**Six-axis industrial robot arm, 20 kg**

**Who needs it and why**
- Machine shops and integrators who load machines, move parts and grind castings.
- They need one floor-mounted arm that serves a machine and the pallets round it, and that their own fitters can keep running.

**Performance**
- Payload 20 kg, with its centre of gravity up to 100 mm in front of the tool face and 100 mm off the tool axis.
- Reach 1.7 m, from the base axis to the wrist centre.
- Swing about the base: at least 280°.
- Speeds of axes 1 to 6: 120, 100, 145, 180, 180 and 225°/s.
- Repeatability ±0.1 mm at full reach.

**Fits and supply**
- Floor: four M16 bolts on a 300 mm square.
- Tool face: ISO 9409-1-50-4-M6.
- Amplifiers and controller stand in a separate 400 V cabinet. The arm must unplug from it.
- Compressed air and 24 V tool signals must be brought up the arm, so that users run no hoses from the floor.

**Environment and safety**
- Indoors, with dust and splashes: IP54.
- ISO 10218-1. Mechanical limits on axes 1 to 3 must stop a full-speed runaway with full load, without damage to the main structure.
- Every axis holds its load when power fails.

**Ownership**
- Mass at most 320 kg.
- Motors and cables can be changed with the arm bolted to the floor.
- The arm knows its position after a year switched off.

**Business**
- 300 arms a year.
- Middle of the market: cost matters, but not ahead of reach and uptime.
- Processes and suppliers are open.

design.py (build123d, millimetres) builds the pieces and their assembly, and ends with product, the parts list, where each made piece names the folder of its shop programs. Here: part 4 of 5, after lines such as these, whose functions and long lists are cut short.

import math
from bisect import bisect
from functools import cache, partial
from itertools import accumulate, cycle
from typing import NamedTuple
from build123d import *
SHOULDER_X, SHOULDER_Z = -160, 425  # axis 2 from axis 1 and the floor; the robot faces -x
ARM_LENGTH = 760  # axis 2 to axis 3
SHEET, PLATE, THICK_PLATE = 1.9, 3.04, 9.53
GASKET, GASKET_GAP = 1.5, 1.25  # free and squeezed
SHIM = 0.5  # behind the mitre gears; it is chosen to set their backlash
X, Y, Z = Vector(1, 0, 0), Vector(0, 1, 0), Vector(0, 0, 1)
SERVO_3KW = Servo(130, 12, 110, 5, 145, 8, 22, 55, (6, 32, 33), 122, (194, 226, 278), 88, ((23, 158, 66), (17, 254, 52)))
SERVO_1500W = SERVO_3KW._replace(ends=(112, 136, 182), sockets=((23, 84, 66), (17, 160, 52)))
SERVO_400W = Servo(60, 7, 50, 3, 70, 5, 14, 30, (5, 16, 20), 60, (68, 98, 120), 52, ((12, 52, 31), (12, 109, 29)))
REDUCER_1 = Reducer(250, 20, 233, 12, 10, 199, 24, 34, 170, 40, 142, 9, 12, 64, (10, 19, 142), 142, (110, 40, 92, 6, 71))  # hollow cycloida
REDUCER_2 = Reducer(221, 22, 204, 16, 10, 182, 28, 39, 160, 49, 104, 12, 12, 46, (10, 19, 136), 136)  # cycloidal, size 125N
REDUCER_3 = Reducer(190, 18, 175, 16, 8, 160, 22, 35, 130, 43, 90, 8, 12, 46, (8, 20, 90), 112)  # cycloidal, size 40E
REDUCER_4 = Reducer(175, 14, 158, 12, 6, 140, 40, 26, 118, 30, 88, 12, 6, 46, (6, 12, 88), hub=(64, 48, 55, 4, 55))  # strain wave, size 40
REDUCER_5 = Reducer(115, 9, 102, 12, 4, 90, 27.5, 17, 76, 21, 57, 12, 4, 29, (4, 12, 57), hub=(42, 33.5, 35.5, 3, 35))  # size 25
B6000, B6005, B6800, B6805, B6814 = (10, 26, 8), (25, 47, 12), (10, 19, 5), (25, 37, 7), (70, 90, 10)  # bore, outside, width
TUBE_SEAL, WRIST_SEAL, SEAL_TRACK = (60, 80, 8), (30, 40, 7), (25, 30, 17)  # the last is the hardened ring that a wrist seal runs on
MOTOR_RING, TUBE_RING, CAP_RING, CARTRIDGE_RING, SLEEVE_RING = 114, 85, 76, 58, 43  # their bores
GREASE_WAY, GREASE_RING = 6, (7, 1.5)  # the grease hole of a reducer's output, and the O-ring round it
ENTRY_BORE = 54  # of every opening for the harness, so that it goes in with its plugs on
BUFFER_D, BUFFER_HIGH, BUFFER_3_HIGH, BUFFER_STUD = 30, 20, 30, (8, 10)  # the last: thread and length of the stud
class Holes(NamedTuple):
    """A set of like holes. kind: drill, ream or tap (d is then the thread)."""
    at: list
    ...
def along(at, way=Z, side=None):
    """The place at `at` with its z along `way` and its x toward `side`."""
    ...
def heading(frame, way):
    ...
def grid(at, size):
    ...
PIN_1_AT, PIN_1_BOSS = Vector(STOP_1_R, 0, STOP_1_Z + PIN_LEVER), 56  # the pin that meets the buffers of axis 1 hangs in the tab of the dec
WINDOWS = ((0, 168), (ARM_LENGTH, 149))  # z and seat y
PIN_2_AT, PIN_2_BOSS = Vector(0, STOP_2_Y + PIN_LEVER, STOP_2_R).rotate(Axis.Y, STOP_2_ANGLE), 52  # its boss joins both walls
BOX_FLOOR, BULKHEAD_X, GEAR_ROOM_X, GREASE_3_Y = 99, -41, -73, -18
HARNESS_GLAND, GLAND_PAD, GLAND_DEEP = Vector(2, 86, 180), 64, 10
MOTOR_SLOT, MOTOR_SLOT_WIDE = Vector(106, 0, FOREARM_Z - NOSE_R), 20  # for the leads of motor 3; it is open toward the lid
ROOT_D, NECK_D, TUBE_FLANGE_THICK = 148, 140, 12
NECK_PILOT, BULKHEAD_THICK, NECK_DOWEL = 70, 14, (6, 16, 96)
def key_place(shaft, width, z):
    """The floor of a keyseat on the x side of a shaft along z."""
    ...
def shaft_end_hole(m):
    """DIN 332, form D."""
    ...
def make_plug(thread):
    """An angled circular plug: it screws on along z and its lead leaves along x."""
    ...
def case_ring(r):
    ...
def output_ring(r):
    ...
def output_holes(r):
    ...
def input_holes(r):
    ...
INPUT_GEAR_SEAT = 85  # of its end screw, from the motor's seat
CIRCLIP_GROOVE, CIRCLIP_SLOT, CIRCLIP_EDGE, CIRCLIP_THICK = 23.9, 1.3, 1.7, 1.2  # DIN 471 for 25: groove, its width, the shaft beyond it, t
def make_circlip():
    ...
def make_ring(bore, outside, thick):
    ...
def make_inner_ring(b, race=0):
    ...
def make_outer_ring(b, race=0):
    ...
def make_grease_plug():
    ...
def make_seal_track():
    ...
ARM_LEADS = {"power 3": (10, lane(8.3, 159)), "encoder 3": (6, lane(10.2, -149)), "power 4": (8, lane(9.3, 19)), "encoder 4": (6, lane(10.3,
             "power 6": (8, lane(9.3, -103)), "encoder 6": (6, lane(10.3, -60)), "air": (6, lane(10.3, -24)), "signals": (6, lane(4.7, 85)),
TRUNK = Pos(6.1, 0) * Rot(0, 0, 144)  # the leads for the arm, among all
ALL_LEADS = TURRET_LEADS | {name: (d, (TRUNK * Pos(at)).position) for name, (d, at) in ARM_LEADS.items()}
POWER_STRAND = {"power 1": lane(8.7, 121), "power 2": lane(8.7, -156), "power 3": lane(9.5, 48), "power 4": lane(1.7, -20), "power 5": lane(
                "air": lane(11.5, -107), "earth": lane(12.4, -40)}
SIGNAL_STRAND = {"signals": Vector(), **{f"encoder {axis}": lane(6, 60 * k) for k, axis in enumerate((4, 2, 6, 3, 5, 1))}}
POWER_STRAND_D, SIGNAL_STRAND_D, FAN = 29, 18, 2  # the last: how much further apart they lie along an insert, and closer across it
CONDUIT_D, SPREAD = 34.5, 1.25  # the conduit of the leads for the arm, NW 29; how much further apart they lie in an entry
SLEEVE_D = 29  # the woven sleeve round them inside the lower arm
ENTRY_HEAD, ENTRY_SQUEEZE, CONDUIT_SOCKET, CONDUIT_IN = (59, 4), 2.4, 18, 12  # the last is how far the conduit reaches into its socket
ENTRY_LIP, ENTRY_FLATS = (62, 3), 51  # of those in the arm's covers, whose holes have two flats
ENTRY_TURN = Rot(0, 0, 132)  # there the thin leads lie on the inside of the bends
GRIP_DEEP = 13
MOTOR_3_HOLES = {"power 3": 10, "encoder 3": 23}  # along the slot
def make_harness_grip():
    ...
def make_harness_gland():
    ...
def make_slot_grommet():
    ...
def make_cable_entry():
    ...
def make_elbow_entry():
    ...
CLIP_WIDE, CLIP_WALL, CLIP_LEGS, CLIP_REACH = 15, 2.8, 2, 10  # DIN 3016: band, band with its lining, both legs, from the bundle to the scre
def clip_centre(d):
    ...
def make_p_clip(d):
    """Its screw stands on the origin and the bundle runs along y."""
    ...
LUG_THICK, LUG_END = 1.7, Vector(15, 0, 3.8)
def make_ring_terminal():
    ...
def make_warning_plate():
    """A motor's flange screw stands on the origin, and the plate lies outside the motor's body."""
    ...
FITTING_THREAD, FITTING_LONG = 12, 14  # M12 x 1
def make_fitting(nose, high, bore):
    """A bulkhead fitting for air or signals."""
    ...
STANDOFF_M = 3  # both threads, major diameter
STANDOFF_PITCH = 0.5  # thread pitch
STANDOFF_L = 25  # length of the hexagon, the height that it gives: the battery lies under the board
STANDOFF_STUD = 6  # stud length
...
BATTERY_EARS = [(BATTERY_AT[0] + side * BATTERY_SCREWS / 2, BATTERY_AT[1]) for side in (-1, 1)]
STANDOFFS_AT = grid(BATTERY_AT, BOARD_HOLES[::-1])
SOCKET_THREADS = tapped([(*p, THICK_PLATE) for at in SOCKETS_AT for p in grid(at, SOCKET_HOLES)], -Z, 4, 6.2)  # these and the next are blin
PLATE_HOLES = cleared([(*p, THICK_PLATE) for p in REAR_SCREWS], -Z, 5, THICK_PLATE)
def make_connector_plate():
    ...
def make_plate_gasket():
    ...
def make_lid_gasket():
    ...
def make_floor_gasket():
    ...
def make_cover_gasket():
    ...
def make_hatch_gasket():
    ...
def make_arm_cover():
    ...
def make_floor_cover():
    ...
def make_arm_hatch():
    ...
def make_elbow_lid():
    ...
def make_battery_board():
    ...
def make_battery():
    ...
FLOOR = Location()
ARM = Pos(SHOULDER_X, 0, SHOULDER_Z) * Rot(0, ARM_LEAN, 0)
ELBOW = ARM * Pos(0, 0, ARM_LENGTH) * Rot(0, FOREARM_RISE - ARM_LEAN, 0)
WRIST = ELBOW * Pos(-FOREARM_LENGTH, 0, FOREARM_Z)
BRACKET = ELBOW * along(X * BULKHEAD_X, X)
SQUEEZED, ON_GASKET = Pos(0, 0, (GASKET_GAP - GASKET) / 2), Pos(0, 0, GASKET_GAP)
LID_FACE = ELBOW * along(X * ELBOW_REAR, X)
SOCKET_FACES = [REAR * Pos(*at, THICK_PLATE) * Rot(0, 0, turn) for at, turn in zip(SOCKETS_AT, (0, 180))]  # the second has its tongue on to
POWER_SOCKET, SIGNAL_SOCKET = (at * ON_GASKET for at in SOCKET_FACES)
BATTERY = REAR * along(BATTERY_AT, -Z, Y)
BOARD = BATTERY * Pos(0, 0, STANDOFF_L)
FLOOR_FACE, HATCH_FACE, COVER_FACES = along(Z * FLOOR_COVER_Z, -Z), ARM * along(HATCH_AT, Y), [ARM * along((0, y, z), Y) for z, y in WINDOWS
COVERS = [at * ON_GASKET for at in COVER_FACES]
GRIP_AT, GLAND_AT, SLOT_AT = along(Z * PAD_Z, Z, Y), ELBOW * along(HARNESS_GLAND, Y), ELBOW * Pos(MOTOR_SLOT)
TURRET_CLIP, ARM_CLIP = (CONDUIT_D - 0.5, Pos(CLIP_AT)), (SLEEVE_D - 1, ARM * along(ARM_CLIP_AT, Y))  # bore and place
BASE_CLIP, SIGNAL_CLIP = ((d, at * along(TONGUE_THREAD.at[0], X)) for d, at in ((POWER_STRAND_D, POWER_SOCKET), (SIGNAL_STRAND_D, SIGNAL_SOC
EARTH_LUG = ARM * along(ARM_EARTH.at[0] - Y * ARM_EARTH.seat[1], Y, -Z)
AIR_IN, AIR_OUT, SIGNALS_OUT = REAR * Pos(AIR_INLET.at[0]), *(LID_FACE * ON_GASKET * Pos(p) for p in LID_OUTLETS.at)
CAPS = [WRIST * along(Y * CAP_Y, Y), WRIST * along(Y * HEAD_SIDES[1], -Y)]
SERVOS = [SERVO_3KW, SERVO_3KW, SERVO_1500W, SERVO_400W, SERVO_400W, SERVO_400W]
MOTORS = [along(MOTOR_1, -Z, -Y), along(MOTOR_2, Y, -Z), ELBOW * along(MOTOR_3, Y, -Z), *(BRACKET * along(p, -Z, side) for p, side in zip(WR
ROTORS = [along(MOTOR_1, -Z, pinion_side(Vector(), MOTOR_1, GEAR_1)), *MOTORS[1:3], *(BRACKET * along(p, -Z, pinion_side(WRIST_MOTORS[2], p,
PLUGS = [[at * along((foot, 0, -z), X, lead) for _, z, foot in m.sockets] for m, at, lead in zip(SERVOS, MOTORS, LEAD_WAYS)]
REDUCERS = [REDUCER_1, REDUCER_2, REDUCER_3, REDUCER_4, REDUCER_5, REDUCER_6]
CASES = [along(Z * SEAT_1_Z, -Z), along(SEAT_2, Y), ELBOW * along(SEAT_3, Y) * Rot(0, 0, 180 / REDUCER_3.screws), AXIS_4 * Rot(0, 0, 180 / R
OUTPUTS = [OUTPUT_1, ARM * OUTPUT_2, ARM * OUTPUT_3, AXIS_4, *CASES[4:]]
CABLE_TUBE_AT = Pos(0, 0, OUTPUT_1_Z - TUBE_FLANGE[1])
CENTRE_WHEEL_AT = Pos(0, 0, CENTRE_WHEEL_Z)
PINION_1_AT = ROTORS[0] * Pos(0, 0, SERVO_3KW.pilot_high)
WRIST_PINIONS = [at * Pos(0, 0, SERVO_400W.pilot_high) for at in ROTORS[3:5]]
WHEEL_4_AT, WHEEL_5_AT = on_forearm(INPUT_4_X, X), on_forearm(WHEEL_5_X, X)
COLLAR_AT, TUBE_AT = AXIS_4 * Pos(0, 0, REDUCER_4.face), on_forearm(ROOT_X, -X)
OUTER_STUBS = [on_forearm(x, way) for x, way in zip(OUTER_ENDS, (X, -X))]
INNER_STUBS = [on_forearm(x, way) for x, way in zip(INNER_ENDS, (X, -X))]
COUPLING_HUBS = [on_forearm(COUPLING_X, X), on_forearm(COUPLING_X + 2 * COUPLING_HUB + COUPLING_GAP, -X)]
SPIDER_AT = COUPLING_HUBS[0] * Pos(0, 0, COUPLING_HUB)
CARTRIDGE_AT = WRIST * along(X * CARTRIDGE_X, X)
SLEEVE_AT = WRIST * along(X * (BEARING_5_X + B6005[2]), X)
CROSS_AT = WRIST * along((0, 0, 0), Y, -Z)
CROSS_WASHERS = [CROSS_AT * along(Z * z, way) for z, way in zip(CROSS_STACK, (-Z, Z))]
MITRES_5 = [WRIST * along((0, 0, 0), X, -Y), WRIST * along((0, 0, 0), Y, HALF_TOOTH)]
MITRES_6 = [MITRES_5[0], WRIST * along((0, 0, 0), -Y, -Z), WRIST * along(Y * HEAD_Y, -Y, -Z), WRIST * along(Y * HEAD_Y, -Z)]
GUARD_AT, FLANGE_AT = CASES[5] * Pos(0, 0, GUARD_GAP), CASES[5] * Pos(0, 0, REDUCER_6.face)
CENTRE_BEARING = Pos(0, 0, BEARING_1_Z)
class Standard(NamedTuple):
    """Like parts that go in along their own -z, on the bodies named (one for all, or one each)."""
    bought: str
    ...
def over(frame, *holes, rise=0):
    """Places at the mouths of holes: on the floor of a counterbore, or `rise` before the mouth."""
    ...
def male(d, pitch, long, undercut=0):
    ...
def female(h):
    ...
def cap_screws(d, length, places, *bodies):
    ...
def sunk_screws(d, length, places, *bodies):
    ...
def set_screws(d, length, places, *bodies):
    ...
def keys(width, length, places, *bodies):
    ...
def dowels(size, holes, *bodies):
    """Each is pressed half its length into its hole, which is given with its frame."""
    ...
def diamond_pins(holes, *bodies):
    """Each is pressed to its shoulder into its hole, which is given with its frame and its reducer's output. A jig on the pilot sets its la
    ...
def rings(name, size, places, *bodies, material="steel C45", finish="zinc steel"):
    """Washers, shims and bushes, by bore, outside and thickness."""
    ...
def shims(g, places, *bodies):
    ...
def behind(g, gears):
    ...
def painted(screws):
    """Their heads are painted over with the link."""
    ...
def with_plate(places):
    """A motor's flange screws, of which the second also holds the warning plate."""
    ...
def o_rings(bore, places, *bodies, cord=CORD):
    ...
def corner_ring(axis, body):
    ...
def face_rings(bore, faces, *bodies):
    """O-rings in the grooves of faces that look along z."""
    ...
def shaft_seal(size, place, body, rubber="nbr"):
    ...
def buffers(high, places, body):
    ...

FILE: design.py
def p_clip(d, place, body):
    return Standard(f"P-clip DIN 3016, {d} mm, band {CLIP_WIDE} wide, rubber-lined steel, M6", partial(make_p_clip, d), [place], (body,), {"material": "mild steel S235", "finish": "zinc steel", "grams": round(0.75 * d)})


def entry(name, make, places, body):
    return Standard(f"split cable entry, rubber, IP54, {name}", partial(make), places, (body,), {"material": "rubber", "finish": "black rubber"})


def fittings(name, size, places, *bodies):
    return Standard(f"{name}, bulkhead thread M{FITTING_THREAD} x 1, with its seal", partial(make_fitting, *size), places, bodies,
                    {"material": "brass C360", "finish": "nickel", "threads": [male(FITTING_THREAD, 1, FITTING_LONG)]})


def plugs(thread, rating, places, *bodies):
    return Standard(f"angled circular plug M{thread}, keyed, {rating}", partial(make_plug, thread), places, bodies,
                    {"material": "zinc", "finish": "black paint", "grams": round(thread**3 / 130), "threads": female(Holes([Vector()], Z, thread, thread / 2, pitch=1))})


MAIN, SMALL = ("turret", "turret", "elbow"), ("rotor 4", "rotor 5", "rotor 6")
MOTOR_2_HEADS, MOTOR_3_HEADS = over(FLOOR, MOTOR_2_THREADS, rise=SERVO_3KW.thick), over(ELBOW, MOTOR_3_THREADS, rise=SERVO_1500W.thick)  # on the backs of their flanges
POLYURETHANE = {"material": "rubber", "finish": "#2a2a2c plastic"}
PORTS_ON = {"base": over(FLOOR, BASE_PORT), "turret": over(FLOOR, *TURRET_PORTS), "arm": over(ARM, *ARM_PORTS), "elbow": over(ELBOW, *ELBOW_PORTS), "forearm": over(WRIST, *KNUCKLE_PORTS),
            "head": over(WRIST, HEAD_PORT) + over(CAPS[1], CAP_PORT)}
PORT_BODIES, PORTS = zip(*((body, at) for body, places in PORTS_ON.items() for at in places))
STANDARD = {
    "Cable tube screw": sunk_screws(5, 16, over(CABLE_TUBE_AT, CABLE_TUBE_HOLES), "base"),
    "Base screw": cap_screws(12, 35, over(FLOOR, BASE_BOLTS), "base"),
    "Earth screw": cap_screws(8, 20, over(FLOOR, EARTH_THREAD, rise=3.6), "base"),
    "Earth washer": Standard("ISO7089 M8", partial(make_ring, 8.4, 16, 1.6), over(FLOOR, EARTH_THREAD), ("base",)),
    "Earth lock washer": rings("spring lock washer M8, DIN 127 B,", (8.1, 14.8, 2), over(FLOOR, EARTH_THREAD, rise=1.6), "base"),
    "Connector plate screw": cap_screws(5, 20, over(REAR, PLATE_HOLES), "base"),
    "Floor cover screw": cap_screws(4, 10, over(FLOOR, FLOOR_COVER_THREADS, rise=GASKET_GAP + SHEET), "base"),
    "Socket gasket": Standard("flange gasket for a bulkhead housing of size 16B, nbr", partial(make_socket_gasket), [at * SQUEEZED for at in SOCKET_FACES], ("base",), {"material": "rubber", "finish": "black rubber"}),
    "Socket washer": Standard("ISO7089 M4", partial(make_ring, 4.3, 9, 0.8), over(REAR, SOCKET_THREADS, rise=GASKET_GAP + SOCKET_FLANGE), ("base",)),
    "Socket screw": cap_screws(4, 12, over(REAR, SOCKET_THREADS, rise=GASKET_GAP + SOCKET_FLANGE + 0.8), "base"),
    "Base clip": p_clip(*BASE_CLIP, "base"),
    "Signal clip": p_clip(*SIGNAL_CLIP, "base"),
    "Base clip screw": cap_screws(6, 8, [at * Pos(0, 0, CLIP_LEGS) for _, at in (BASE_CLIP, SIGNAL_CLIP)], "base"),
    "Air fitting": fittings("push-in fitting for hose of 6 mm, 10 bar", (11, 16, 6), [AIR_IN, AIR_OUT], "base", "elbow"),
    "Standoff": Standard(f"male-female hexagon standoff M3 x {STANDOFF_L} + 6, 5.5 across flats, brass", partial(make_standoff), [REAR * along(p, -Z) for p in STANDOFFS_AT], ("base",),
                         {"material": "brass C360", "threads": [male(STANDOFF_M, STANDOFF_PITCH, STANDOFF_STUD, 1.5 * STANDOFF_PITCH), *female(Holes([Z * STANDOFF_L], -Z, STANDOFF_M, STANDOFF_DEPTH))]}),
    "Board screw": cap_screws(3, 6, [BOARD * Pos(*p, BOARD_THICK) for p in grid((0, 0), BOARD_HOLES)], "base"),
    "Battery screw": cap_screws(3, 8, [REAR * along((*p, -3), -Z) for p in BATTERY_EARS], "base"),
    "Base buffer": buffers(BUFFER_HIGH, over(FLOOR, *BUFFER_1_THREADS), "base"),
    "Main dowel": diamond_pins([(FLOOR, OUTPUT_1, BASE_DOWEL), (ARM, OUTPUT_2, SHOULDER_DOWEL)], "base", "arm"),
    "Grease O-ring": o_rings(GREASE_RING[0], [at * Pos(r.grease / 2, 0, r.face - 0.4 * GREASE_RING[1]) for r, at in zip(REDUCERS[:3], OUTPUTS)], "base", "arm", "arm", cord=GREASE_RING[1]),
    "Cable tube O-ring": face_rings(TUBE_RING, [OUTPUTS[0] * Pos(0, 0, REDUCER_1.face)], "base"),
    "Cable tube seal": shaft_seal(TUBE_SEAL, along(Z * SEAL_1_Z, -Z), "turret"),
    "Harness grip": entry(f"for a {ENTRY_BORE} mm bore, with a sealed hole for each of {len(ALL_LEADS)} leads", make_harness_grip, [GRIP_AT], "turret"),
    **{f"Reducer {k + 1} O-ring": face_rings(case_ring(REDUCERS[k]), [CASES[k] * Rot(180, 0, 0)], MAIN[k]) for k in range(3)},
    "Reducer 1 screw": cap_screws(10, 35, over(FLOOR, DRUM_THREADS, rise=REDUCER_1.thick), "turret"),
    "Centre wheel screw": cap_screws(6, 20, over(CENTRE_WHEEL_AT, CENTRE_WHEEL_HOLES), "input 1"),
    "Motor O-ring": face_rings(MOTOR_RING, MOTORS[:3], *MAIN),
    "Motor 1 screw": cap_screws(8, 25, over(FLOOR, MOTOR_1_THREADS, rise=SERVO_3KW.thick), "turret"),
    "Warning plate": Standard("warning plate, 1 mm steel, yellow, bare round its 9 mm hole, lettered PROP THE ARM BEFORE LOOSENING THIS MOTOR", partial(make_warning_plate),
                              [heads[1] * Rot(0, 0, 225) for heads in (MOTOR_2_HEADS, MOTOR_3_HEADS)], ("turret", "elbow"), {"material": "mild steel S235", "finish": "#f2c200 paint"}),
    "Motor 2 screw": cap_screws(8, 25, with_plate(MOTOR_2_HEADS), "turret"),
    "Motor 3 screw": cap_screws(8, 25, with_plate(MOTOR_3_HEADS), "elbow"),
    "Motor key": keys(*SERVO_3KW.key[:2], [at * key_place(SERVO_3KW.shaft, *SERVO_3KW.key[::2]) for at in ROTORS[:3]], "rotor 1", "rotor 2", "rotor 3"),
    "Pinion washer": rings("extra large washer ISO 7094 M8,", (9, 28, 3), [PINION_1_AT * Pos(0, 0, PINION_1_LONG)], "rotor 1"),
    "Pinion screw": cap_screws(8, 20, [PINION_1_AT * Pos(0, 0, PINION_1_LONG + 3)], "rotor 1"),
    "Input gear screw": cap_screws(8, 45, [at * Pos(0, 0, INPUT_GEAR_SEAT) for at in ROTORS[1:3]], "rotor 2", "rotor 3"),
    "Power plug": plugs(23, "6 poles, 30 A 630 V", [p[0] for p in PLUGS[:3]], *MAIN),
    "Encoder plug": plugs(17, "9 poles, 3.6 A 63 V", [p[1] for p in PLUGS[:3]], *MAIN),
    "Wrist power plug": plugs(12, "6 poles, 12 A 630 V", [p[0] for p in PLUGS[3:]], "elbow"),
    "Wrist encoder plug": plugs(12, "8 poles, 2 A 30 V", [p[1] for p in PLUGS[3:]], "elbow"),
    "Reducer 2 screw": cap_screws(10, 40, over(FLOOR, CHEEK_THREADS, rise=REDUCER_2.thick), "turret"),
    "Turret clip": p_clip(*TURRET_CLIP, "turret"),
    "Turret clip screw": cap_screws(6, 10, over(FLOOR, TURRET_CLIP_THREAD, rise=CLIP_LEGS), "turret"),
    **{name: entry(f"for a {ENTRY_BORE} mm hole with flats in 2 mm sheet, with a sealed hole for each of {leads} leads and a swivel socket for conduit NW 29", make, [at], "arm")
       for name, leads, make, at in (("Cable entry", len(ARM_LEADS), make_cable_entry, COVERS[0]), ("Elbow entry", len(ARM_LEADS) - 1, make_elbow_entry, COVERS[1]))},
    "Plug ring": rings("flat sealing ring DIN 7603, copper,", (10.2, 14, 1), PORTS, *PORT_BODIES, material="copper", finish="copper"),
    "Grease plug": Standard("screw plug DIN908 M10x1, steel, hexagon socket 5", partial(make_grease_plug), [at * Pos(0, 0, 1) for at in PORTS], PORT_BODIES,
                            {"material": "mild steel S235", "finish": "zinc steel", "threads": [male(10, 1, 8)]}),
    "Output O-ring": face_rings(output_ring(REDUCER_2), [OUTPUTS[k] * Pos(0, 0, REDUCERS[k].face) for k in (1, 2)], "arm"),
    "Shoulder screw": cap_screws(12, 30, over(ARM, SHOULDER_BOLTS), "arm"),
    "Elbow screw": cap_screws(12, 30, over(ARM, ELBOW_BOLTS), "arm"),
    "Elbow dowel": dowels(REDUCER_3.dowel, [(ARM, ELBOW_DOWEL)], "arm"),
    "Shoulder buffer": buffers(BUFFER_HIGH, over(FLOOR, *BUFFER_2_THREADS), "turret"),
    "Elbow buffer": buffers(BUFFER_3_HIGH, over(ARM, *BUFFER_3_THREADS), "arm"),
    "Arm clip": p_clip(*ARM_CLIP, "arm"),
    "Arm clip screw": cap_screws(6, 10, over(ARM, ARM_CLIP_THREAD, rise=CLIP_LEGS), "arm"),
    "Earth lug": Standard("bare ring terminal 2.5 mm2, M5", partial(make_ring_terminal), [EARTH_LUG], ("arm",), {"material": "copper", "finish": "tin"}),
    "Arm earth lock washer": rings("spring lock washer M5, DIN 127 B,", (5.1, 9.2, 1.2), over(ARM, ARM_EARTH, rise=LUG_THICK), "arm"),
    "Arm earth screw": cap_screws(5, 10, over(ARM, ARM_EARTH, rise=LUG_THICK + 1.2), "arm"),
    "Arm cover screw": cap_screws(5, 10, over(ARM, *COVER_THREADS, rise=GASKET_GAP + SHEET), "arm"),
    "Hatch screw": cap_screws(4, 8, over(ARM, HATCH_THREADS, rise=GASKET_GAP + SHEET), "arm"),
    "Reducer 3 screw": cap_screws(8, 35, over(ELBOW, DISC_THREADS, rise=REDUCER_3.thick), "elbow"),
    "Reducer 4 O-ring": corner_ring(4, "elbow"),
    "Reducer 5 O-ring": corner_ring(5, "forearm"),
    "Reducer 6 O-ring": corner_ring(6, "head"),
    "Reducer 4 screw": cap_screws(6, 25, over(ELBOW, NOSE_THREADS, rise=REDUCER_4.thick), "elbow"),
    "Axis 4 dowel": dowels(REDUCER_4.dowel, [(COLLAR_AT, COLLAR_DOWEL), (COLLAR_AT, COLLAR_ROOT_DOWEL)], "forearm"),
    "Axis 4 wheel screw": cap_screws(4, 20, over(WHEEL_4_AT, WHEEL_4_HOLES), "input 4"),
    "Wheel seal": shaft_seal(WRIST_SEAL, WHEEL_4_AT * Pos(0, 0, WHEEL_4_SEAT - WRIST_SEAL[2]), "input 4", "fkm"),  # with axes 4 and 5 running opposite ways, its lip sees 7.5 m/s
    "Bracket dowel": dowels((5, 16), [(ELBOW, BULKHEAD_DOWELS)], "elbow"),
    "Bracket screw": cap_screws(5, 20, over(BRACKET, BRACKET_HOLES), "elbow"),
    "Wrist motor screw": cap_screws(5, 16, over(BRACKET, *BRACKET_THREADS, rise=SERVO_400W.thick), "elbow"),
    "Wrist motor key": keys(*SERVO_400W.key[:2], [at * key_place(SERVO_400W.shaft, *SERVO_400W.key[::2]) for at in ROTORS[3:]], *SMALL),
    "Wrist pinion washer": rings("extra large washer ISO 7094 M5,", (5.5, 18, 2), [at * Pos(0, 0, WRIST_PINION_LONG) for at in WRIST_PINIONS], *SMALL),
    "Wrist pinion screw": cap_screws(5, 12, [at * Pos(0, 0, WRIST_PINION_LONG + 2) for at in WRIST_PINIONS], *SMALL),
    "Coupling screw": cap_screws(3, 12, [p for at in COUPLING_HUBS for p in over(at, CLAMP_HOLE)], "shaft 6", "rotor 6"),
    "Lid screw": cap_screws(4, 12, over(ELBOW, LID_THREADS, rise=GASKET_GAP + PLATE), "elbow"),
    "Harness gland": entry(f"for a {ENTRY_BORE} mm bore, with a sealed hole for each of {len(ARM_LEADS) - 1} leads and a socket for conduit NW 29", make_harness_gland, [GLAND_AT], "elbow"),
    "Motor 3 gland": entry(f"for a slot of {MOTOR_SLOT_WIDE} mm, with a sealed hole for each of {len(MOTOR_3_HOLES)} leads", make_slot_grommet, [SLOT_AT], "elbow"),
    "Signal socket": fittings("circular socket M12, 8 poles, 2 A 30 V", (13, 12, 6), [SIGNALS_OUT], "elbow"),
    "Collar screw": cap_screws(6, 16, over(COLLAR_AT, COLLAR_HOLES), "forearm"),
    "Forearm screw": painted(cap_screws(6, 25, over(COLLAR_AT, COLLAR_THREADS, rise=TUBE_FLANGE_THICK), "forearm")),
    "Neck dowel": dowels(NECK_DOWEL, [(WRIST, KNUCKLE_DOWEL)], "forearm"),
    "Neck screw": painted(cap_screws(6, 25, over(WRIST, NECK_THREADS, rise=TUBE_FLANGE_THICK), "forearm")),
    "Cartridge O-ring": o_rings(CARTRIDGE_RING, [CARTRIDGE_AT * along(Z * sum(CARTRIDGE_GROOVE[:2]) / 2, -Z)], "forearm"),
    "Sleeve O-ring": o_rings(SLEEVE_RING, [SLEEVE_AT * along(Z * sum(SLEEVE_GROOVE[:2]) / 2, -Z)], "forearm"),
    "Seal track": Standard("inner ring IR {} x {} x {} for shaft seals, hardened to 60 HRC and plunge-ground".format(*SEAL_TRACK), partial(make_seal_track),
                           [at * along(Z * TRACK_SEAT[1], -Z) for at in OUTER_STUBS], ("shaft 5",), {"material": "bearing steel 100Cr6", "finish": "steel"}),
    "Neck seal": shaft_seal(WRIST_SEAL, SLEEVE_AT * along(Z * (WRIST_SEAL[2] + 1), -Z), "forearm"),
    "Axis 5 key": keys(*MITRE_5.key[:2], [*(at * key_place(*OUTER_KEY[:2], OUTER_KEY[3]) for at in OUTER_STUBS), MITRES_5[1] * key_place(*HUB_5_KEY[:2], HUB_5_KEY[3])], "shaft 5", "shaft 5", "input 5"),
    "Axis 6 key": keys(*MITRE_6.key[:2], [*(at * key_place(*INNER_KEY[:2], INNER_KEY[3]) for at in INNER_STUBS), *(at * key_place(*STEM_6_KEY[:2], STEM_6_KEY[3]) for at in MITRES_6[1:])],
                       "shaft 6", "shaft 6", "cross shaft", "cross shaft", "input 6"),
    "Axis 5 shim": shims(MITRE_5, behind(MITRE_5, MITRES_5), "shaft 5", "input 5"),
    "Axis 6 shim": shims(MITRE_6, [*behind(MITRE_6, MITRES_6), COUPLING_HUBS[0] * Pos(0, 0, -SHIM), *(CROSS_AT * along(Z * (CROSS_SHOULDER - k * SHIM), -Z) for k in range(CROSS_SHIMS))],
                         "shaft 6", "cross shaft", "cross shaft", "input 6", "shaft 6", *["cross shaft"] * CROSS_SHIMS),
    "Cross shaft washer": rings("thick shaft end washer M4, hardened,", END_WASHER, CROSS_WASHERS, "cross shaft"),
    "Cross shaft screw": cap_screws(4, 10, [at * Pos(0, 0, END_WASHER[2]) for at in CROSS_WASHERS], "cross shaft"),
    "Axis 5 circlip": Standard(f"shaft circlip DIN 471 {B6805[0]} x {CIRCLIP_THICK}, groove {CIRCLIP_GROOVE} x {CIRCLIP_SLOT}", partial(make_circlip), [WHEEL_5_AT * Pos(0, 0, WHEEL_5_LONG)], ("shaft 5",),
                               {"material": "spring steel", "finish": "blackened steel", "flexible": True}),
    "Axis 5 mitre set screw": set_screws(*MITRE_5.screw[:2], [at * mitre_screw_seat(MITRE_5) for at in MITRES_5], "shaft 5", "input 5"),

    "Axis 6 mitre set screw": set_screws(*MITRE_6.screw[:2], [at * mitre_screw_seat(MITRE_6) for at in MITRES_6], "shaft 6", "cross gear", "cross shaft", "input 6"),
    "Hub screw": cap_screws(3, 8, over(MITRES_5[1], HUB_5_HOLES), "input 5"),
    "Reducer 5 screw": cap_screws(4, 20, over(WRIST, BARREL_THREADS, rise=REDUCER_5.thick), "forearm"),
    "Cap O-ring": o_rings(CAP_RING, [at * Pos(0, 0, sum(CAP_GROOVE[:2]) / 2) for at in CAPS], "forearm", "head"),
    "Knuckle cap screw": painted(sunk_screws(4, 12, over(CAPS[0], CAP_HOLES), "forearm")),
    "Head screw": cap_screws(4, 16, over(WRIST, HEAD_BOLTS), "head"),
    "Retainer washer": rings("large washer ISO 7093 M4,", (4.3, 12, 1), over(WRIST, RETAINER_THREADS), "head"),
    "Retainer screw": cap_screws(4, 8, over(WRIST, RETAINER_THREADS, rise=1), "head"),
    "Head cap screw": painted(sunk_screws(4, 12, over(CAPS[1], CAP_HOLES), "head")),
    "Stem screw": cap_screws(3, 10, over(MITRES_6[3], STEM_6_HOLES), "input 6"),
    "Guard screw": cap_screws(3, 20, over(GUARD_AT, GUARD_HOLES), "head"),
    "Wrist dowel": dowels(REDUCER_5.dowel, [(WRIST, HEAD_DOWEL), (FLANGE_AT, FLANGE_DOWEL)], "head", "flange"),
    "Flange screw": cap_screws(4, 16, over(FLANGE_AT, FLANGE_HOLES), "flange"),
}


def placed(name):
    part = STANDARD[name]
    return [at * part.shape() for at in part.places]


# ---------------------------------------------------------------- harness
def on(body, frame, *spots):
    """Points of a cable's way, each a place and a direction in that frame."""
    return [(body, frame * along(at, way, Vector(way).cross(Vector(1, 2, 3)))) for at, way in spots]


def untwisted(first, points):
    """The points of a bundle, with the side of the place `first` carried along."""
    turned = []
    for body, at in points:
        was, side, way = heading(first, Z), heading(first, X), heading(at, Z)
        first = along(at.position, way, side - (was + way) * (side.dot(way) / (1 + was.dot(way))))
        turned.append((body, first))
    return turned


def held_between(first, points, last):
    """The same between two places that hold it: what twist is left is spread over the points."""
    *turned, (_, end) = untwisted(first, [*points, (None, last)])
    was, side = heading(end, X), heading(last, X)
    twist = math.degrees(math.atan2(was.cross(side).dot(heading(last, Z)), was.dot(side)))
    return [(body, at * Rot(0, 0, twist * k / (len(turned) - 1))) for k, (body, at) in enumerate(turned)]


def in_lane(points, place):
    return [(body, at * Pos(place)) for body, at in points]


def lead_through(d, *points):
    return {"d": d, "finish": "black rubber", "through": [[body, list(at.position), list(heading(at, Z))] for body, at in points]}


def through_clip(body, clip, way):
    return on(body, clip[1], *((clip_centre(clip[0]) + way * CLIP_WIDE * end, way) for end in (-0.5, 0.5)))


def from_socket(socket_at, clip, place):
    """The way of a lead from its contacts through the clip behind them."""
    contacts = on("base", socket_at, ((place.X * FAN, place.Y / FAN, -INSERT_DEEP), -Z))
    return contacts + [(body, Pos(heading(socket_at, place)) * at) for body, at in through_clip("base", clip, -Y)]


def harness():
    """It is held on the connector plate, in the turret, in both covers and the middle of the lower arm, and in the elbow. Inside the arm it lies still.
    Axes 1 to 3 twist the loop in the base and the two outside, about 0.94, 0.72 and 0.65 m long, which is under 180 degrees a metre each way."""
    near, far = (y + GASKET_GAP for _, y in WINDOWS)
    mouth = ENTRY_HEAD[1] + CONDUIT_SOCKET - CONDUIT_IN  # of a conduit in its socket
    loop = on("base", FLOOR, ((110, -52, 71), (-1, -0.6, -0.1)), ((0, -112, 56), -X), ((-112, 0, 48), Y), ((-5, 112, 38), X), ((78, 48, 42), (0, -1, 0.2)), ((28, 0, 76), (-0.75, -0.1, 0.65)), (Z * 140, Z), (Z * 200, Z))
    loop = untwisted(GRIP_AT, loop[::-1])[::-1]
    grip = [("turret", GRIP_AT * Pos(0, 0, z)) for z in (-GRIP_DEEP - 1, ENTRY_HEAD[1] + 1)]
    faces = (SHEET + ENTRY_HEAD[1] + 1, -ENTRY_LIP[1] - 1)
    way_in, way_out = [("arm", COVERS[0] * along(Z * z, -Z) * ENTRY_TURN) for z in faces], [("arm", COVERS[1] * Pos(0, 0, z) * ENTRY_TURN) for z in faces[::-1]]
    gland = [("elbow", GLAND_AT * along(Z * z, -Z)) for z in (ENTRY_HEAD[1] + 1, -GLAND_DEEP - 1)]
    shoulder = [*through_clip("turret", TURRET_CLIP, Y),
                *on("turret", FLOOR, ((9, 197, 284), (0.25, 0.95, -0.1)), ((-14, 342, 302), (-0.55, 0.65, 0.5)), ((-103, 362, 375), (-0.7, -0.35, 0.6)), ((SHOULDER_X, 244, SHOULDER_Z), -Y)),
                *on("arm", ARM, ((0, near + SHEET + mouth + 24, 0), -Y), ((0, near + SHEET + mouth, 0), -Y))]
    in_arm = [*on("arm", ARM, ((0, 135.5, 32), Z), ((0, 135.5, 75), Z), ((2, 131, 150), (-0.05, -0.05, 1))), *through_clip("arm", ARM_CLIP, -Y),
              *on("arm", ARM, ((0, 118.5, ARM_LENGTH - 110), Z), ((0, 118.5, ARM_LENGTH - 30), Z))]
    elbow = [*on("arm", ARM, ((0, far + SHEET + mouth, ARM_LENGTH), Y), ((0, far + SHEET + mouth + 24, ARM_LENGTH), Y)),
             *on("elbow", ELBOW, ((17, 285, -5), (0.3, 0.95, 0.15)), ((51, 377, 79), (0.15, 0.25, 0.95)), ((49, 342, 191), (-0.2, -0.75, 0.65)), ((10, 201, 203), (-0.2, -0.85, -0.45)),
                 (HARNESS_GLAND + Y * (mouth + 24), -Y), (HARNESS_GLAND + Y * mouth, -Y))]
    to_arm = held_between(GRIP_AT * TRUNK, [*on("turret", FLOOR, ((0, 44, 331), Y), ((0, 82, 309), (0, 0.6, -0.8))), *shoulder], way_in[0][1])
    along_arm, to_elbow = held_between(way_in[1][1], in_arm, way_out[0][1]), held_between(way_out[1][1], elbow, gland[0][1])
    turret, inside = partial(on, "turret", FLOOR), partial(on, "elbow", ELBOW)
    slot = lambda name: on("elbow", SLOT_AT, *(((MOTOR_3_HOLES[name], 0, z), -Z) for z in (BOX_FLOOR - MOTOR_SLOT.Z, -20)))
    branches = {
        "power 1": turret(((-26, -27, 360), (-0.7, -0.4, 0.6)), ((-62, -105, 412), (-0.1, -1, 0.5)), ((-48, -166, 443), (0.7, -0.7, 0.3))),
        "encoder 1": turret(((6, -14, 350), (-0.5, -0.1, 1)), ((-38, -34, 400), (-0.5, -0.6, 0.7)), ((-54, -115, 505), (0, -0.6, 0.8))),
        "power 2": turret(((-35, -35, 336), (-0.65, -0.7, 0.3)), ((-68, -100, 338), (-0.35, -1, 0))),
        "encoder 2": turret(((-36, -20, 318), (-0.7, -0.7, 0)), ((-70, -130, 322), (-0.1, -1, 0.15)), ((-84, -215, 348), (-0.35, -1, 0.2))),
        "power 3": [*inside(((28, 40, 174), (1, 0, -0.3)), ((72, 52, 148), (1, 0, -0.4)), ((110, 22, 132), (0.3, -1, -0.4))), *slot("power 3"), *inside(((108, -70, -40), (-0.3, -0.7, -0.65)))],
        "encoder 3": [*inside(((22, 48, 166), (1, 0, -0.3)), ((100, 52, 132), (1, -0.1, -0.3)), ((127, 18, 120), (0.1, -1, -0.4))), *slot("encoder 3"), *inside(((100, -120, -25), (-0.3, -1, -0.4)))],
        "power 4": inside(((41, 48, 181), X), ((92, 52, 184), (1, 0, 0.3)), ((124, 48, 240), Z), ((92, 45, 276), -X)),
        "encoder 4": inside(((31, 54, 189), X), ((88, 60, 192), (1, 0, 0.3)), ((116, 36, 245), Z)),
        "power 5": inside(((35, 41, 184), X), ((92, 40, 187), (1, 0, 0.3)), ((126, 8, 225), (0, -0.7, 0.7)), ((92, -17, 276), -X)),
        "encoder 5": inside(((25, 47, 192), X), ((100, 46, 178), (1, 0, 0.1)), ((130, 20, 206), (0, -1, 0.4)), ((118, -29, 246), (-0.2, -0.2, 1))),
        "power 6": inside(((18, 47, 150), (0.8, -0.4, -0.8)), ((60, 12, 120), (0.3, -1, -0.1))),
        "encoder 6": inside(((28, 52, 158), (1, -0.1, -0.5)), ((78, 42, 124), (0.7, -0.6, -0.3)), ((100, 0, 112), (0.3, -1, 0))),
        "air": inside(((35, 54, 171), (1, 0, -0.2))) + on("elbow", AIR_OUT, (Z * -FITTING_LONG, Z)),
        "signals": inside(((24, 54, 183), (1, 0, -0.1))) + on("elbow", SIGNALS_OUT, (Z * -FITTING_LONG, Z)),
        "earth": on("arm", EARTH_LUG, ((70, 0, 10), (-1, 0, -0.2)), (LUG_END, -X))}
    for axis, (m, ends) in enumerate(zip(SERVOS, PLUGS), 1):
        for kind, plug, (thread, _, _) in zip(("power", "encoder"), ends, m.sockets):
            branches[f"{kind} {axis}"] += on("turret" if axis < 3 else "elbow", plug, ((thread, 0, 0.9 * thread), -X))
    leads = []
    for name, (d, place) in ALL_LEADS.items():
        if name in POWER_STRAND:
            way = from_socket(POWER_SOCKET, BASE_CLIP, POWER_STRAND[name]) + in_lane(loop, place)
        else:  # these cross over and join the others from above
            way = from_socket(SIGNAL_SOCKET, SIGNAL_CLIP, SIGNAL_STRAND[name]) + in_lane(loop[1:], place)
        if name == "air":
            way[:1] = on("base", AIR_IN, (Z * -FITTING_LONG, -Z))
        way += in_lane(grip, place * SPREAD)
        if name in ARM_LEADS:
            stretches = [(to_arm, 1), (way_in, SPREAD), *([(along_arm[:3], 1)] if name == "earth" else [(along_arm, 1), (way_out, SPREAD), (to_elbow, 1), (gland, SPREAD)])]
            way += [point for points, spread in stretches for point in in_lane(points, ARM_LEADS[name][1] * spread)]
        leads.append(lead_through(d, *way, *branches[name]))
    battery = [*on("base", BATTERY, ((-10, BATTERY_SIZE[1] / 2, 6), (0, 1, 0.3)), ((-10, 40, 20), Z), ((-11, 40, 36), Z), ((-14, 26, 50), -Y)),
               *on("base", BOARD, ((*BATTERY_PLUG, 11), -Z), ((*BATTERY_PLUG, BOARD_THICK), -Z))]
    back_up = [*on("base", BOARD, ((*ENCODER_PLUG, BOARD_THICK), Z), ((*ENCODER_PLUG, 11), Z), ((-20, -29, 35), -X)),
               *on("base", SIGNAL_SOCKET, ((28, 0, -46), Z), ((28, 0, -INSERT_DEEP), Z))]
    return [*leads, lead_through(2.5, *battery), lead_through(4, *back_up), lead_through(CONDUIT_D, *shoulder), lead_through(CONDUIT_D, *elbow), lead_through(SLEEVE_D, *in_arm)]


# ---------------------------------------------------------------- copies by name, and the order of assembly
MOTOR_NAMES = [("Main", 1), ("Main", 2), ("Elbow", 1), ("Wrist", 1), ("Wrist", 2), ("Wrist", 3)]


def each(name, *numbers):
    return [f"{name}-{k}" for k in numbers or range(1, len(STANDARD[name].places) + 1)]


def motor(axis, *parts):
    kind, copy = MOTOR_NAMES[axis - 1]
    return [f"{kind} motor {part}-{copy}" for part in parts or ("stator", "brake", "encoder", "rotor")]


def reducer(axis, *parts):
    return [f"Reducer {axis} {part}-1" for part in parts or ("case", "output", "input")]


def bearing(name, copy=1):
    return [f"{name} inner ring-{copy}", f"{name} outer ring-{copy}"]


def put(copies, frame=FLOOR, *moves):
    """One step; the moves lead from its place outward, in that frame."""
    ways = [heading(frame, move) for move in moves]
    step = {"put": [copies] if isinstance(copies, str) else copies}
    return step | ({"path": [list(w) for w in ways]} if len(ways) > 1 else {"from": list(ways[0].normalized()), "travel": ways[0].length} if ways else {})


def fit(name, *numbers, moves=(Z * 120,)):
    """Steps for standard parts: one for those that go in the same way."""
    steps = {}
    for copy in each(name, *numbers):
        step = put([], STANDARD[name].places[int(copy.rsplit("-")[-1]) - 1], *moves)
        steps.setdefault(tuple(round(v, 3) for v in step.get("from") or step["path"][0]), step)["put"].append(copy)
    return list(steps.values())


def fit_beside(name):
    """Steps for a ring of screws between the flanges of the forearm: each comes in from the side."""
    places = STANDARD[name].places
    middle = sum((at.position for at in places), Vector()) / len(places)
    return [put(copy, FLOOR, heading(at, Z * 40), at.position - middle) for copy, at in zip(each(name), places)]


def group(name, *steps):
    return {"group": name, "steps": [s for step in steps for s in (step if isinstance(step, list) else [step])]}


def order():
    """The base stands on a frame that is open below."""
    short, deep = {"moves": (Z * 30,)}, {"moves": (Z * 280,)}
    wrist_drives = {k: [put(pinion, ELBOW, X * -50), *fit("Wrist pinion washer", k), *fit("Wrist pinion screw", k)] for k, pinion in ((1, "Axis 4 pinion-1"), (2, "Wrist pinion-1"))}
    wrist_drives[3] = [put("Motor coupling hub-1", ELBOW, X * -50), *fit("Coupling screw", 2)]
    steps = [
        put("Base-1"), put("Cable tube-1", FLOOR, Z * 100), fit("Cable tube screw"), fit("Earth washer"), fit("Earth lock washer"), fit("Earth screw"), fit("Base buffer", **short), fit("Main dowel", 1),
        group("reducer 1", put(reducer(1)), fit("Reducer 1 O-ring"), fit("Cable tube O-ring"), fit("Grease O-ring", 1), put("Centre wheel-1", FLOOR, Z * 60), fit("Centre wheel screw"),
              put(bearing("Centre bearing"), FLOOR, Z * 40)),
        group("turret", put("Turret-1"), put("Turret pin-1", FLOOR, Z * 140), fit("Cable tube seal"), put("@reducer 1", FLOOR, Z * -150), fit("Reducer 1 screw"), fit("Shoulder buffer", **short)),
        put("@turret", FLOOR, Z * 200), fit("Base screw", moves=(Z * 180,)),
        group("motor 1", put(motor(1)), fit("Motor O-ring", 1), fit("Motor key", 1), put("Axis 1 pinion-1", ROTORS[0], Z * 80), fit("Pinion washer"), fit("Pinion screw")),
        put("@motor 1", FLOOR, Z * 350), fit("Motor 1 screw", moves=(Z * 300,)),
        group("reducer 2", put(reducer(2)), fit("Reducer 2 O-ring"), fit("Output O-ring", 1), fit("Grease O-ring", 2)),
        put("@reducer 2", FLOOR, Y * 250), fit("Reducer 2 screw"),
        group("motor 2", put(motor(2)), fit("Motor O-ring", 2), fit("Motor key", 2)),
        put("@motor 2", FLOOR, Y * -300), fit("Warning plate", 1, moves=(Z * 300,)), fit("Motor 2 screw", moves=(Z * 300,)), fit("Input gear screw", 1),
        group("lower arm", put("Lower arm-1"), put("Stop pin-1", FLOOR, Y * 140), fit("Main dowel", 2), fit("Elbow dowel"), fit("Elbow buffer", **short)),
        put("@lower arm", FLOOR, Y * 200), fit("Shoulder screw"), fit("Earth lug"), fit("Arm earth lock washer"), fit("Arm earth screw"),
        group("reducer 3", put(reducer(3)), fit("Reducer 3 O-ring"), fit("Output O-ring", 2), fit("Grease O-ring", 3)),
        group("motor 3", put(motor(3)), fit("Motor O-ring", 3), fit("Motor key", 3)),
        group("elbow", put("Elbow housing-1"), put("@reducer 3", FLOOR, Y * 200), fit("Reducer 3 screw"),
              put("@motor 3", FLOOR, Y * -150), fit("Warning plate", 2, moves=(Z * 220,)), fit("Motor 3 screw", moves=(Z * 220,)), fit("Input gear screw", 2)),
        put("@elbow", FLOOR, Y * -200), fit("Elbow screw"),
        # The wrist is built and shimmed on the bench.
        group("reducer 5", put(reducer(5)), fit("Reducer 5 O-ring"), put("Axis 5 hub-1", FLOOR, Y * -40), fit("Hub screw"), fit("Axis 5 shim", 2), fit("Axis 5 key", 3),
              put("Axis 5 mitre gear-2", FLOOR, Y * -40), fit("Axis 5 mitre set screw", 2)),
        group("cross shaft", put("Cross shaft-1"), fit("Axis 6 shim", 6), fit("Axis 6 shim", 7), fit("Axis 6 key", 3), put("Axis 6 mitre gear-2", FLOOR, Y * -40), fit("Axis 6 mitre set screw", 2),
              put("Axis 6 shim-2", FLOOR, Y * -30), put(bearing("Cross bearing", 1), FLOOR, Y * -30), fit("Cross shaft washer", 1), fit("Cross shaft screw", 1)),
        group("reducer 6", put(reducer(6)), fit("Reducer 6 O-ring"), put("Axis 6 stem-1", WRIST, Z * 40), fit("Stem screw"), fit("Axis 6 shim", 4), fit("Axis 6 key", 5),
              put("Axis 6 mitre gear-4", WRIST, Z * 40), fit("Axis 6 mitre set screw", 4)),
        group("knuckle cap", put("Knuckle cap-1"), fit("Cap O-ring", 1)), group("head cap", put("Head cap-1"), fit("Cap O-ring", 2)),
        group("head", put("Head-1"), fit("Wrist dowel", 1)), group("tool flange", put("Tool flange-1"), fit("Wrist dowel", 2)),
        group("wrist", put("Knuckle-1"), fit("Neck dowel"), put("@reducer 5", FLOOR, Y * 150), fit("Reducer 5 screw"),
              put("@cross shaft", FLOOR, Y * -250), put("@knuckle cap", FLOOR, Y * -80), fit("Knuckle cap screw"),
              put("@head", FLOOR, Y * 100), fit("Head screw"), put(bearing("Cross bearing", 2), FLOOR, Y * 120), fit("Retainer washer"), fit("Retainer screw"),
              fit("Axis 6 shim", 3), put("Axis 6 key-4", WRIST, Z * -6, Y * 120), put("Axis 6 mitre gear-3", FLOOR, Y * 120), fit("Axis 6 mitre set screw", 3),
              fit("Cross shaft washer", 2), fit("Cross shaft screw", 2), put("@reducer 6", WRIST, Z * -120), put("Flange guard-1", WRIST, Z * -60), fit("Guard screw"), put("@tool flange", WRIST, Z * -40), fit("Flange screw"),
              put("@head cap", FLOOR, Y * 40), fit("Head cap screw")),
        # The shafts get their seal, bearing, cartridge and mitre gears in the open.
        group("inner shaft", put("Inner shaft-1"), put("Inner stub-1", ELBOW, X * -40), put("Inner stub-2", ELBOW, X * 40)),
        group("sleeve", put("Seal sleeve-1"), fit("Neck seal"), fit("Sleeve O-ring")), group("cartridge", put("Pinion cartridge-1"), fit("Cartridge O-ring")),
        group("shafts", put("Outer shaft-1"), put("Outer stub-1", ELBOW, X * -40), put("Outer stub-2", ELBOW, X * 40), fit("Seal track"), put("@inner shaft", ELBOW, X * 800),
              put(bearing("Shaft bearing", 1), ELBOW, X * -40), put(bearing("Shaft bearing", 2), ELBOW, X * 40),
              put("@sleeve", WRIST, X * -110), put(bearing("Neck bearing"), WRIST, X * -60), put("Axis 5 shim-1", WRIST, X * -50), fit("Axis 5 key", 1), put("@cartridge", WRIST, X * -110),
              put("Axis 5 mitre gear-1", WRIST, X * -50), fit("Axis 5 mitre set screw", 1),
              put("Axis 6 shim-1", WRIST, X * -20), fit("Axis 6 key", 1), put("Axis 6 mitre gear-1", WRIST, X * -20), fit("Axis 6 mitre set screw", 1), fit("Axis 6 shim", 5), fit("Axis 6 key", 2)),
        # Reducer 4, collar, forearm, shafts and wrist go on from the front, each with screws that stay in reach once the next is off.
        group("wheel 4", put("Axis 4 wheel-1"), fit("Wheel seal", moves=(Z * -30,))),
        group("reducer 4", put(reducer(4)), fit("Reducer 4 O-ring"), put("@wheel 4", ELBOW, X * 50), fit("Axis 4 wheel screw")),
        put("@reducer 4", ELBOW, X * -150), fit("Reducer 4 screw"),
        group("collar", put("Collar-1"), fit("Axis 4 dowel")), put("@collar", ELBOW, X * -60), fit("Collar screw"),
        put("Forearm-1", ELBOW, X * -60), fit_beside("Forearm screw"), put("@shafts", ELBOW, X * -760), put("@wrist", WRIST, X * -160), fit_beside("Neck screw"),
        put(bearing("Wheel bearing"), ELBOW, X * 280), put("Axis 5 key-2", ELBOW, Y * -8, X * 280),
        put("Axis 5 wheel-1", ELBOW, X * 280), fit("Axis 5 circlip", **deep), put("Shaft coupling hub-1", ELBOW, X * 220), fit("Coupling screw", 1), put("Coupling spider-1", ELBOW, X * 220),
        fit("Bracket dowel", **deep), put("Motor bracket-1", ELBOW, X * 220), fit("Bracket screw", **deep),
        *[step for k, parts in wrist_drives.items() for step in (
            group(f"motor {k + 3}", put(motor(k + 3)), fit("Wrist motor key", k), parts, fit("Wrist power plug", k, **short), fit("Wrist encoder plug", k, **short)),
            put(f"@motor {k + 3}", ELBOW, X * 240))],
        fit("Wrist motor screw", moves=(Z * 200,)), fit("Plug ring", **short), fit("Grease plug", **short),
        fit("Harness grip", **short), fit("Harness gland", **short), put("Motor 3 gland-1", ELBOW, X * 50), fit("Power plug", **short), fit("Encoder plug", **short),
        put("Lid gasket-1", ELBOW, X * 30), put("Elbow lid-1", ELBOW, X * 30), fit("Lid screw"), fit("Air fitting", 2), fit("Signal socket"),
        fit("Turret clip", **short), fit("Turret clip screw", **short), fit("Arm clip"), fit("Arm clip screw"),
        put(each("Cover gasket", 1, 2), FLOOR, Y * 40), put(each("Arm cover", 1, 2), FLOOR, Y * 40), fit("Arm cover screw"), fit("Cable entry", **short), fit("Elbow entry", **short),
        put("Hatch gasket-1", FLOOR, Y * 40), put("Arm hatch-1", FLOOR, Y * 40), fit("Hatch screw"),
        put("Floor gasket-1", FLOOR, Z * -30), put("Floor cover-1", FLOOR, Z * -30), fit("Floor cover screw", **short),
        group("connector plate", put("Connector plate-1"), fit("Air fitting", 1), fit("Socket gasket"), put(["Harness socket-1", "Encoder socket-1"], FLOOR, X * 120), fit("Socket washer"), fit("Socket screw"),
              fit("Standoff"), put("Battery board-1", FLOOR, X * -30), fit("Board screw"), put("Battery-1", FLOOR, Z * 80), fit("Battery screw"),
              fit("Base clip"), fit("Base clip screw", 1), fit("Signal clip"), fit("Base clip screw", 2)),
        put("Plate gasket-1", FLOOR, X * 30), put("@connector plate", FLOOR, X * 120), fit("Connector plate screw"),
        put(["Harness hood-1", *each("Hood lever", 1, 2)], FLOOR, X * 60), put(["Encoder hood-1", *each("Encoder hood lever", 1, 2)], FLOOR, X * 60)]
    return group("", *steps)["steps"]


# ---------------------------------------------------------------- what the shop is told
def made(folder, material, finish):
    return {"folder": folder, "material": material, "finish": finish}


def servo_pieces(kind, m, name, grams):
    sockets = [{"male": True, "d": d, "pitch": 1, "from": [foot, 0, -z], "to": [foot + d / 2, 0, -z]} for d, z, foot in m.sockets]
    threads = {"stator": sockets[:1], "brake": [], "encoder": sockets[1:], "rotor": female(shaft_end_hole(m))}
    return {f"{kind} motor {part}": {"bought": name, "material": "steel C45", "finish": "steel" if part == "rotor" else "black paint", "grams": g, "threads": threads[part]} for part, g in zip(threads, grams)}


def reducer_pieces(axis, name, grams, case="steel"):
    r = REDUCERS[axis - 1]
    threads = {"case": [], "output": female(output_holes(r)), "input": female(input_holes(r)) if r.hub else []}
    return {f"Reducer {axis} {part}": {"bought": name, "material": "alloy steel 42CrMo4", "finish": case if part == "case" else "steel", "grams": g, "threads": threads[part]} for part, g in zip(threads, grams)}


def connector_pieces(insert, housing, hood, lever):
    unit = {"bought": f"heavy rectangular connector set, size 16B: bulkhead housing, hood with two locking levers, {insert}", "material": "aluminium A380"}
    return {housing: unit | {"finish": "grey paint", "grams": 280, "threads": female(TONGUE_THREAD)}, hood: unit | {"finish": "grey paint", "grams": 320}, lever: unit | {"finish": "zinc steel", "grams": 25}}


def mitre_piece(g):
    return {"bought": f"mitre gear, module {g.module}, {g.teeth} teeth, case-hardened, bore {g.bore} with keyway", "material": "case-hardening steel 16MnCr5", "finish": "blackened steel", "threads": female(mitre_thread(g))}


def coupling_hub(shaft):
    return {"bought": f"clamp hub of a backlash-free jaw coupling, size 14, bore {shaft} with keyway, 12.5 N m", "material": "aluminium 6061-T6", "finish": "aluminium", "threads": female(CLAMP_THREAD)}


def bodies():
    fixed = ("stator", "brake", "encoder")
    links = {
        "base": [],
        "turret": ["Turret-1", "Turret pin-1", "Centre bearing outer ring-1", *motor(1, *fixed), *motor(2, *fixed), *reducer(1, "case"), *reducer(2, "case")],
        "arm": ["Lower arm-1", "Stop pin-1", *each("Cover gasket", 1, 2), *each("Arm cover", 1, 2), "Hatch gasket-1", "Arm hatch-1", *reducer(2, "output"), *reducer(3, "output")],
        "elbow": ["Elbow housing-1", "Lid gasket-1", "Elbow lid-1", "Motor bracket-1", *(c for axis in (3, 4, 5, 6) for c in motor(axis, *fixed)), *reducer(3, "case"), *reducer(4, "case")],
        "forearm": ["Collar-1", "Forearm-1", "Knuckle-1", "Pinion cartridge-1", "Seal sleeve-1", "Knuckle cap-1", "Neck bearing outer ring-1", "Cross bearing outer ring-1", *reducer(4, "output"), *reducer(5, "case")],
        "head": ["Head-1", "Head cap-1", "Flange guard-1", "Cross bearing outer ring-2", *reducer(5, "output"), *reducer(6, "case")],
        "flange": ["Tool flange-1", *reducer(6, "output")],
        "input 1": ["Centre wheel-1", "Centre bearing inner ring-1", *reducer(1, "input")],
        "rotor 1": ["Axis 1 pinion-1", *motor(1, "rotor")],
        "rotor 2": [*motor(2, "rotor"), *reducer(2, "input")],
        "rotor 3": [*motor(3, "rotor"), *reducer(3, "input")],
        "input 4": ["Axis 4 wheel-1", "Wheel bearing outer ring-1", *reducer(4, "input")],
        "rotor 4": ["Axis 4 pinion-1", *motor(4, "rotor")],
        "input 5": ["Axis 5 hub-1", "Axis 5 mitre gear-2", *reducer(5, "input")],
        "shaft 5": ["Outer shaft-1", *each("Outer stub", 1, 2), "Axis 5 mitre gear-1", "Neck bearing inner ring-1", "Wheel bearing inner ring-1", *each("Shaft bearing outer ring", 1, 2)],
        "wheel 5": ["Axis 5 wheel-1"],
        "rotor 5": ["Wrist pinion-1", *motor(5, "rotor")],
        "input 6": ["Axis 6 stem-1", "Axis 6 mitre gear-4", *reducer(6, "input")],
        "cross shaft": ["Cross shaft-1", "Axis 6 mitre gear-3", *each("Cross bearing inner ring", 1, 2)],
        "cross gear": ["Axis 6 mitre gear-2"],
        "shaft 6": ["Inner shaft-1", *each("Inner stub", 1, 2), "Axis 6 mitre gear-1", "Shaft coupling hub-1", "Coupling spider-1", *each("Shaft bearing inner ring", 1, 2)],
        "rotor 6": ["Motor coupling hub-1", *motor(6, "rotor")]}
    for name, part in STANDARD.items():
        for copy, body in zip(each(name), cycle(part.bodies)):
            links[body].append(copy)
    return links


def hinge(name, on, frame, moves=None, span=None, pose=0):
    joint = {"name": name, "type": "hinge", "on": on, "moves": moves or name, "at": list(frame.position), "axis": list(heading(frame, Z))}
    braked = {f"axis {k}": 0 for k in range(1, 7) if f"axis {k}" != name}
    return joint | ({"range": [end - pose for end in span], "after": braked} if span else {})


def keyed_to(shaft, hub, key, copy, axis):
    return {"between": [shaft, hub], "at": list((STANDARD[key].places[copy - 1] * Pos(0, 0, 2)).position), "axis": list(heading(axis, Z))}


def geared(follows, drive, ratio, *between):
    return {"follows": follows, "drive": drive, "ratio": ratio, "between": list(between)}


def reduced(follows, axis, ratio):
    return geared(follows, f"axis {axis}", ratio, *reducer(axis, "input", "output")) | {"unit": True}


def pressed(name, *seats):
    return [[copy, seat, "press"] for copy, seat in zip(each(name), cycle(seats))]


def drive(axis, rated, peak, speed, **more):
    return {"joint": f"axis {axis}", "by": motor(axis, "stator", "rotor"), "rated": rated, "peak": peak, "speed": speed, "brake": True, **more}


def pose(seconds, *angles):
    return {"move": {f"axis {k + 1}": angle for k, angle in enumerate(angles)}, "seconds": seconds}


if __name__ == "__main__":
    assembly = Compound(children=[
        FLOOR * make_base(),  # Base-1
        CABLE_TUBE_AT * make_cable_tube(),  # Cable tube-1
        FLOOR_FACE * SQUEEZED * make_floor_gasket(),  # Floor gasket-1
        FLOOR_FACE * ON_GASKET * make_floor_cover(),  # Floor cover-1
        REAR_FACE * SQUEEZED * make_plate_gasket(),  # Plate gasket-1
        REAR * make_connector_plate(),  # Connector plate-1
        POWER_SOCKET * make_harness_socket(),  # Harness socket-1
        POWER_SOCKET * make_harness_hood(),  # Harness hood-1
        *[POWER_SOCKET * Rot(0, 0, turn) * make_socket_lever() for turn in (0, 180)],  # Hood lever
        SIGNAL_SOCKET * make_harness_socket(),  # Encoder socket-1
        SIGNAL_SOCKET * make_harness_hood(),  # Encoder hood-1
        *[SIGNAL_SOCKET * Rot(0, 0, turn) * make_socket_lever() for turn in (0, 180)],  # Encoder hood lever
        BOARD * make_battery_board(),  # Battery board-1
        BATTERY * make_battery(),  # Battery-1
        FLOOR * make_turret(),  # Turret-1
        Pos(PIN_1_AT) * make_stop_pin(),  # Turret pin-1
        CENTRE_WHEEL_AT * make_centre_wheel(),  # Centre wheel-1
        PINION_1_AT * make_axis_1_pinion(),  # Axis 1 pinion-1
        CENTRE_BEARING * make_inner_ring(B6814, 1.5),  # Centre bearing inner ring-1
        CENTRE_BEARING * make_outer_ring(B6814, 1.5),  # Centre bearing outer ring-1
        ARM * make_lower_arm(),  # Lower arm-1
        ARM * along(PIN_2_AT, Y) * make_stop_pin(),  # Stop pin-1
        *[at * SQUEEZED * make_cover_gasket() for at in COVER_FACES],  # Cover gasket
        *[at * make_arm_cover() for at in COVERS],  # Arm cover
        HATCH_FACE * SQUEEZED * make_hatch_gasket(),  # Hatch gasket-1
        HATCH_FACE * ON_GASKET * make_arm_hatch(),  # Arm hatch-1
        ELBOW * make_elbow_housing(),  # Elbow housing-1
        LID_FACE * SQUEEZED * make_lid_gasket(),  # Lid gasket-1
        LID_FACE * ON_GASKET * make_elbow_lid(),  # Elbow lid-1
        BRACKET * make_motor_bracket(),  # Motor bracket-1
        WRIST_PINIONS[0] * make_axis_4_pinion(),  # Axis 4 pinion-1
        WRIST_PINIONS[1] * make_wrist_pinion(),  # Wrist pinion-1
        WHEEL_4_AT * make_axis_4_wheel(),  # Axis 4 wheel-1
        WHEEL_5_AT * make_axis_5_wheel(),  # Axis 5 wheel-1
        COUPLING_HUBS[0] * make_coupling_hub(MITRE_6.bore, MITRE_6.key[0]),  # Shaft coupling hub-1
        SPIDER_AT * make_coupling_spider(),  # Coupling spider-1
        COUPLING_HUBS[1] * make_coupling_hub(SERVO_400W.shaft, SERVO_400W.key[0]),  # Motor coupling hub-1
        COLLAR_AT * make_collar(),  # Collar-1
        TUBE_AT * make_forearm(),  # Forearm-1

        OUTER_STUBS[0] * Pos(0, 0, OUTER_STUB_LONG) * make_outer_shaft(),  # Outer shaft-1
        *[at * make_outer_stub() for at in OUTER_STUBS],  # Outer stub
        INNER_STUBS[0] * Pos(0, 0, INNER_JOURNAL + INNER_COLLAR) * make_inner_shaft(),  # Inner shaft-1
        *[at * make_inner_stub() for at in INNER_STUBS],  # Inner stub
        WRIST * make_knuckle(),  # Knuckle-1
        CARTRIDGE_AT * make_pinion_cartridge(),  # Pinion cartridge-1
        SLEEVE_AT * make_seal_sleeve(),  # Seal sleeve-1
        CAPS[0] * make_knuckle_cap(),  # Knuckle cap-1
        MITRES_5[1] * make_axis_5_hub(),  # Axis 5 hub-1
        CROSS_AT * make_cross_shaft(),  # Cross shaft-1
        *[at * make_mitre_gear(MITRE_5) for at in MITRES_5],  # Axis 5 mitre gear
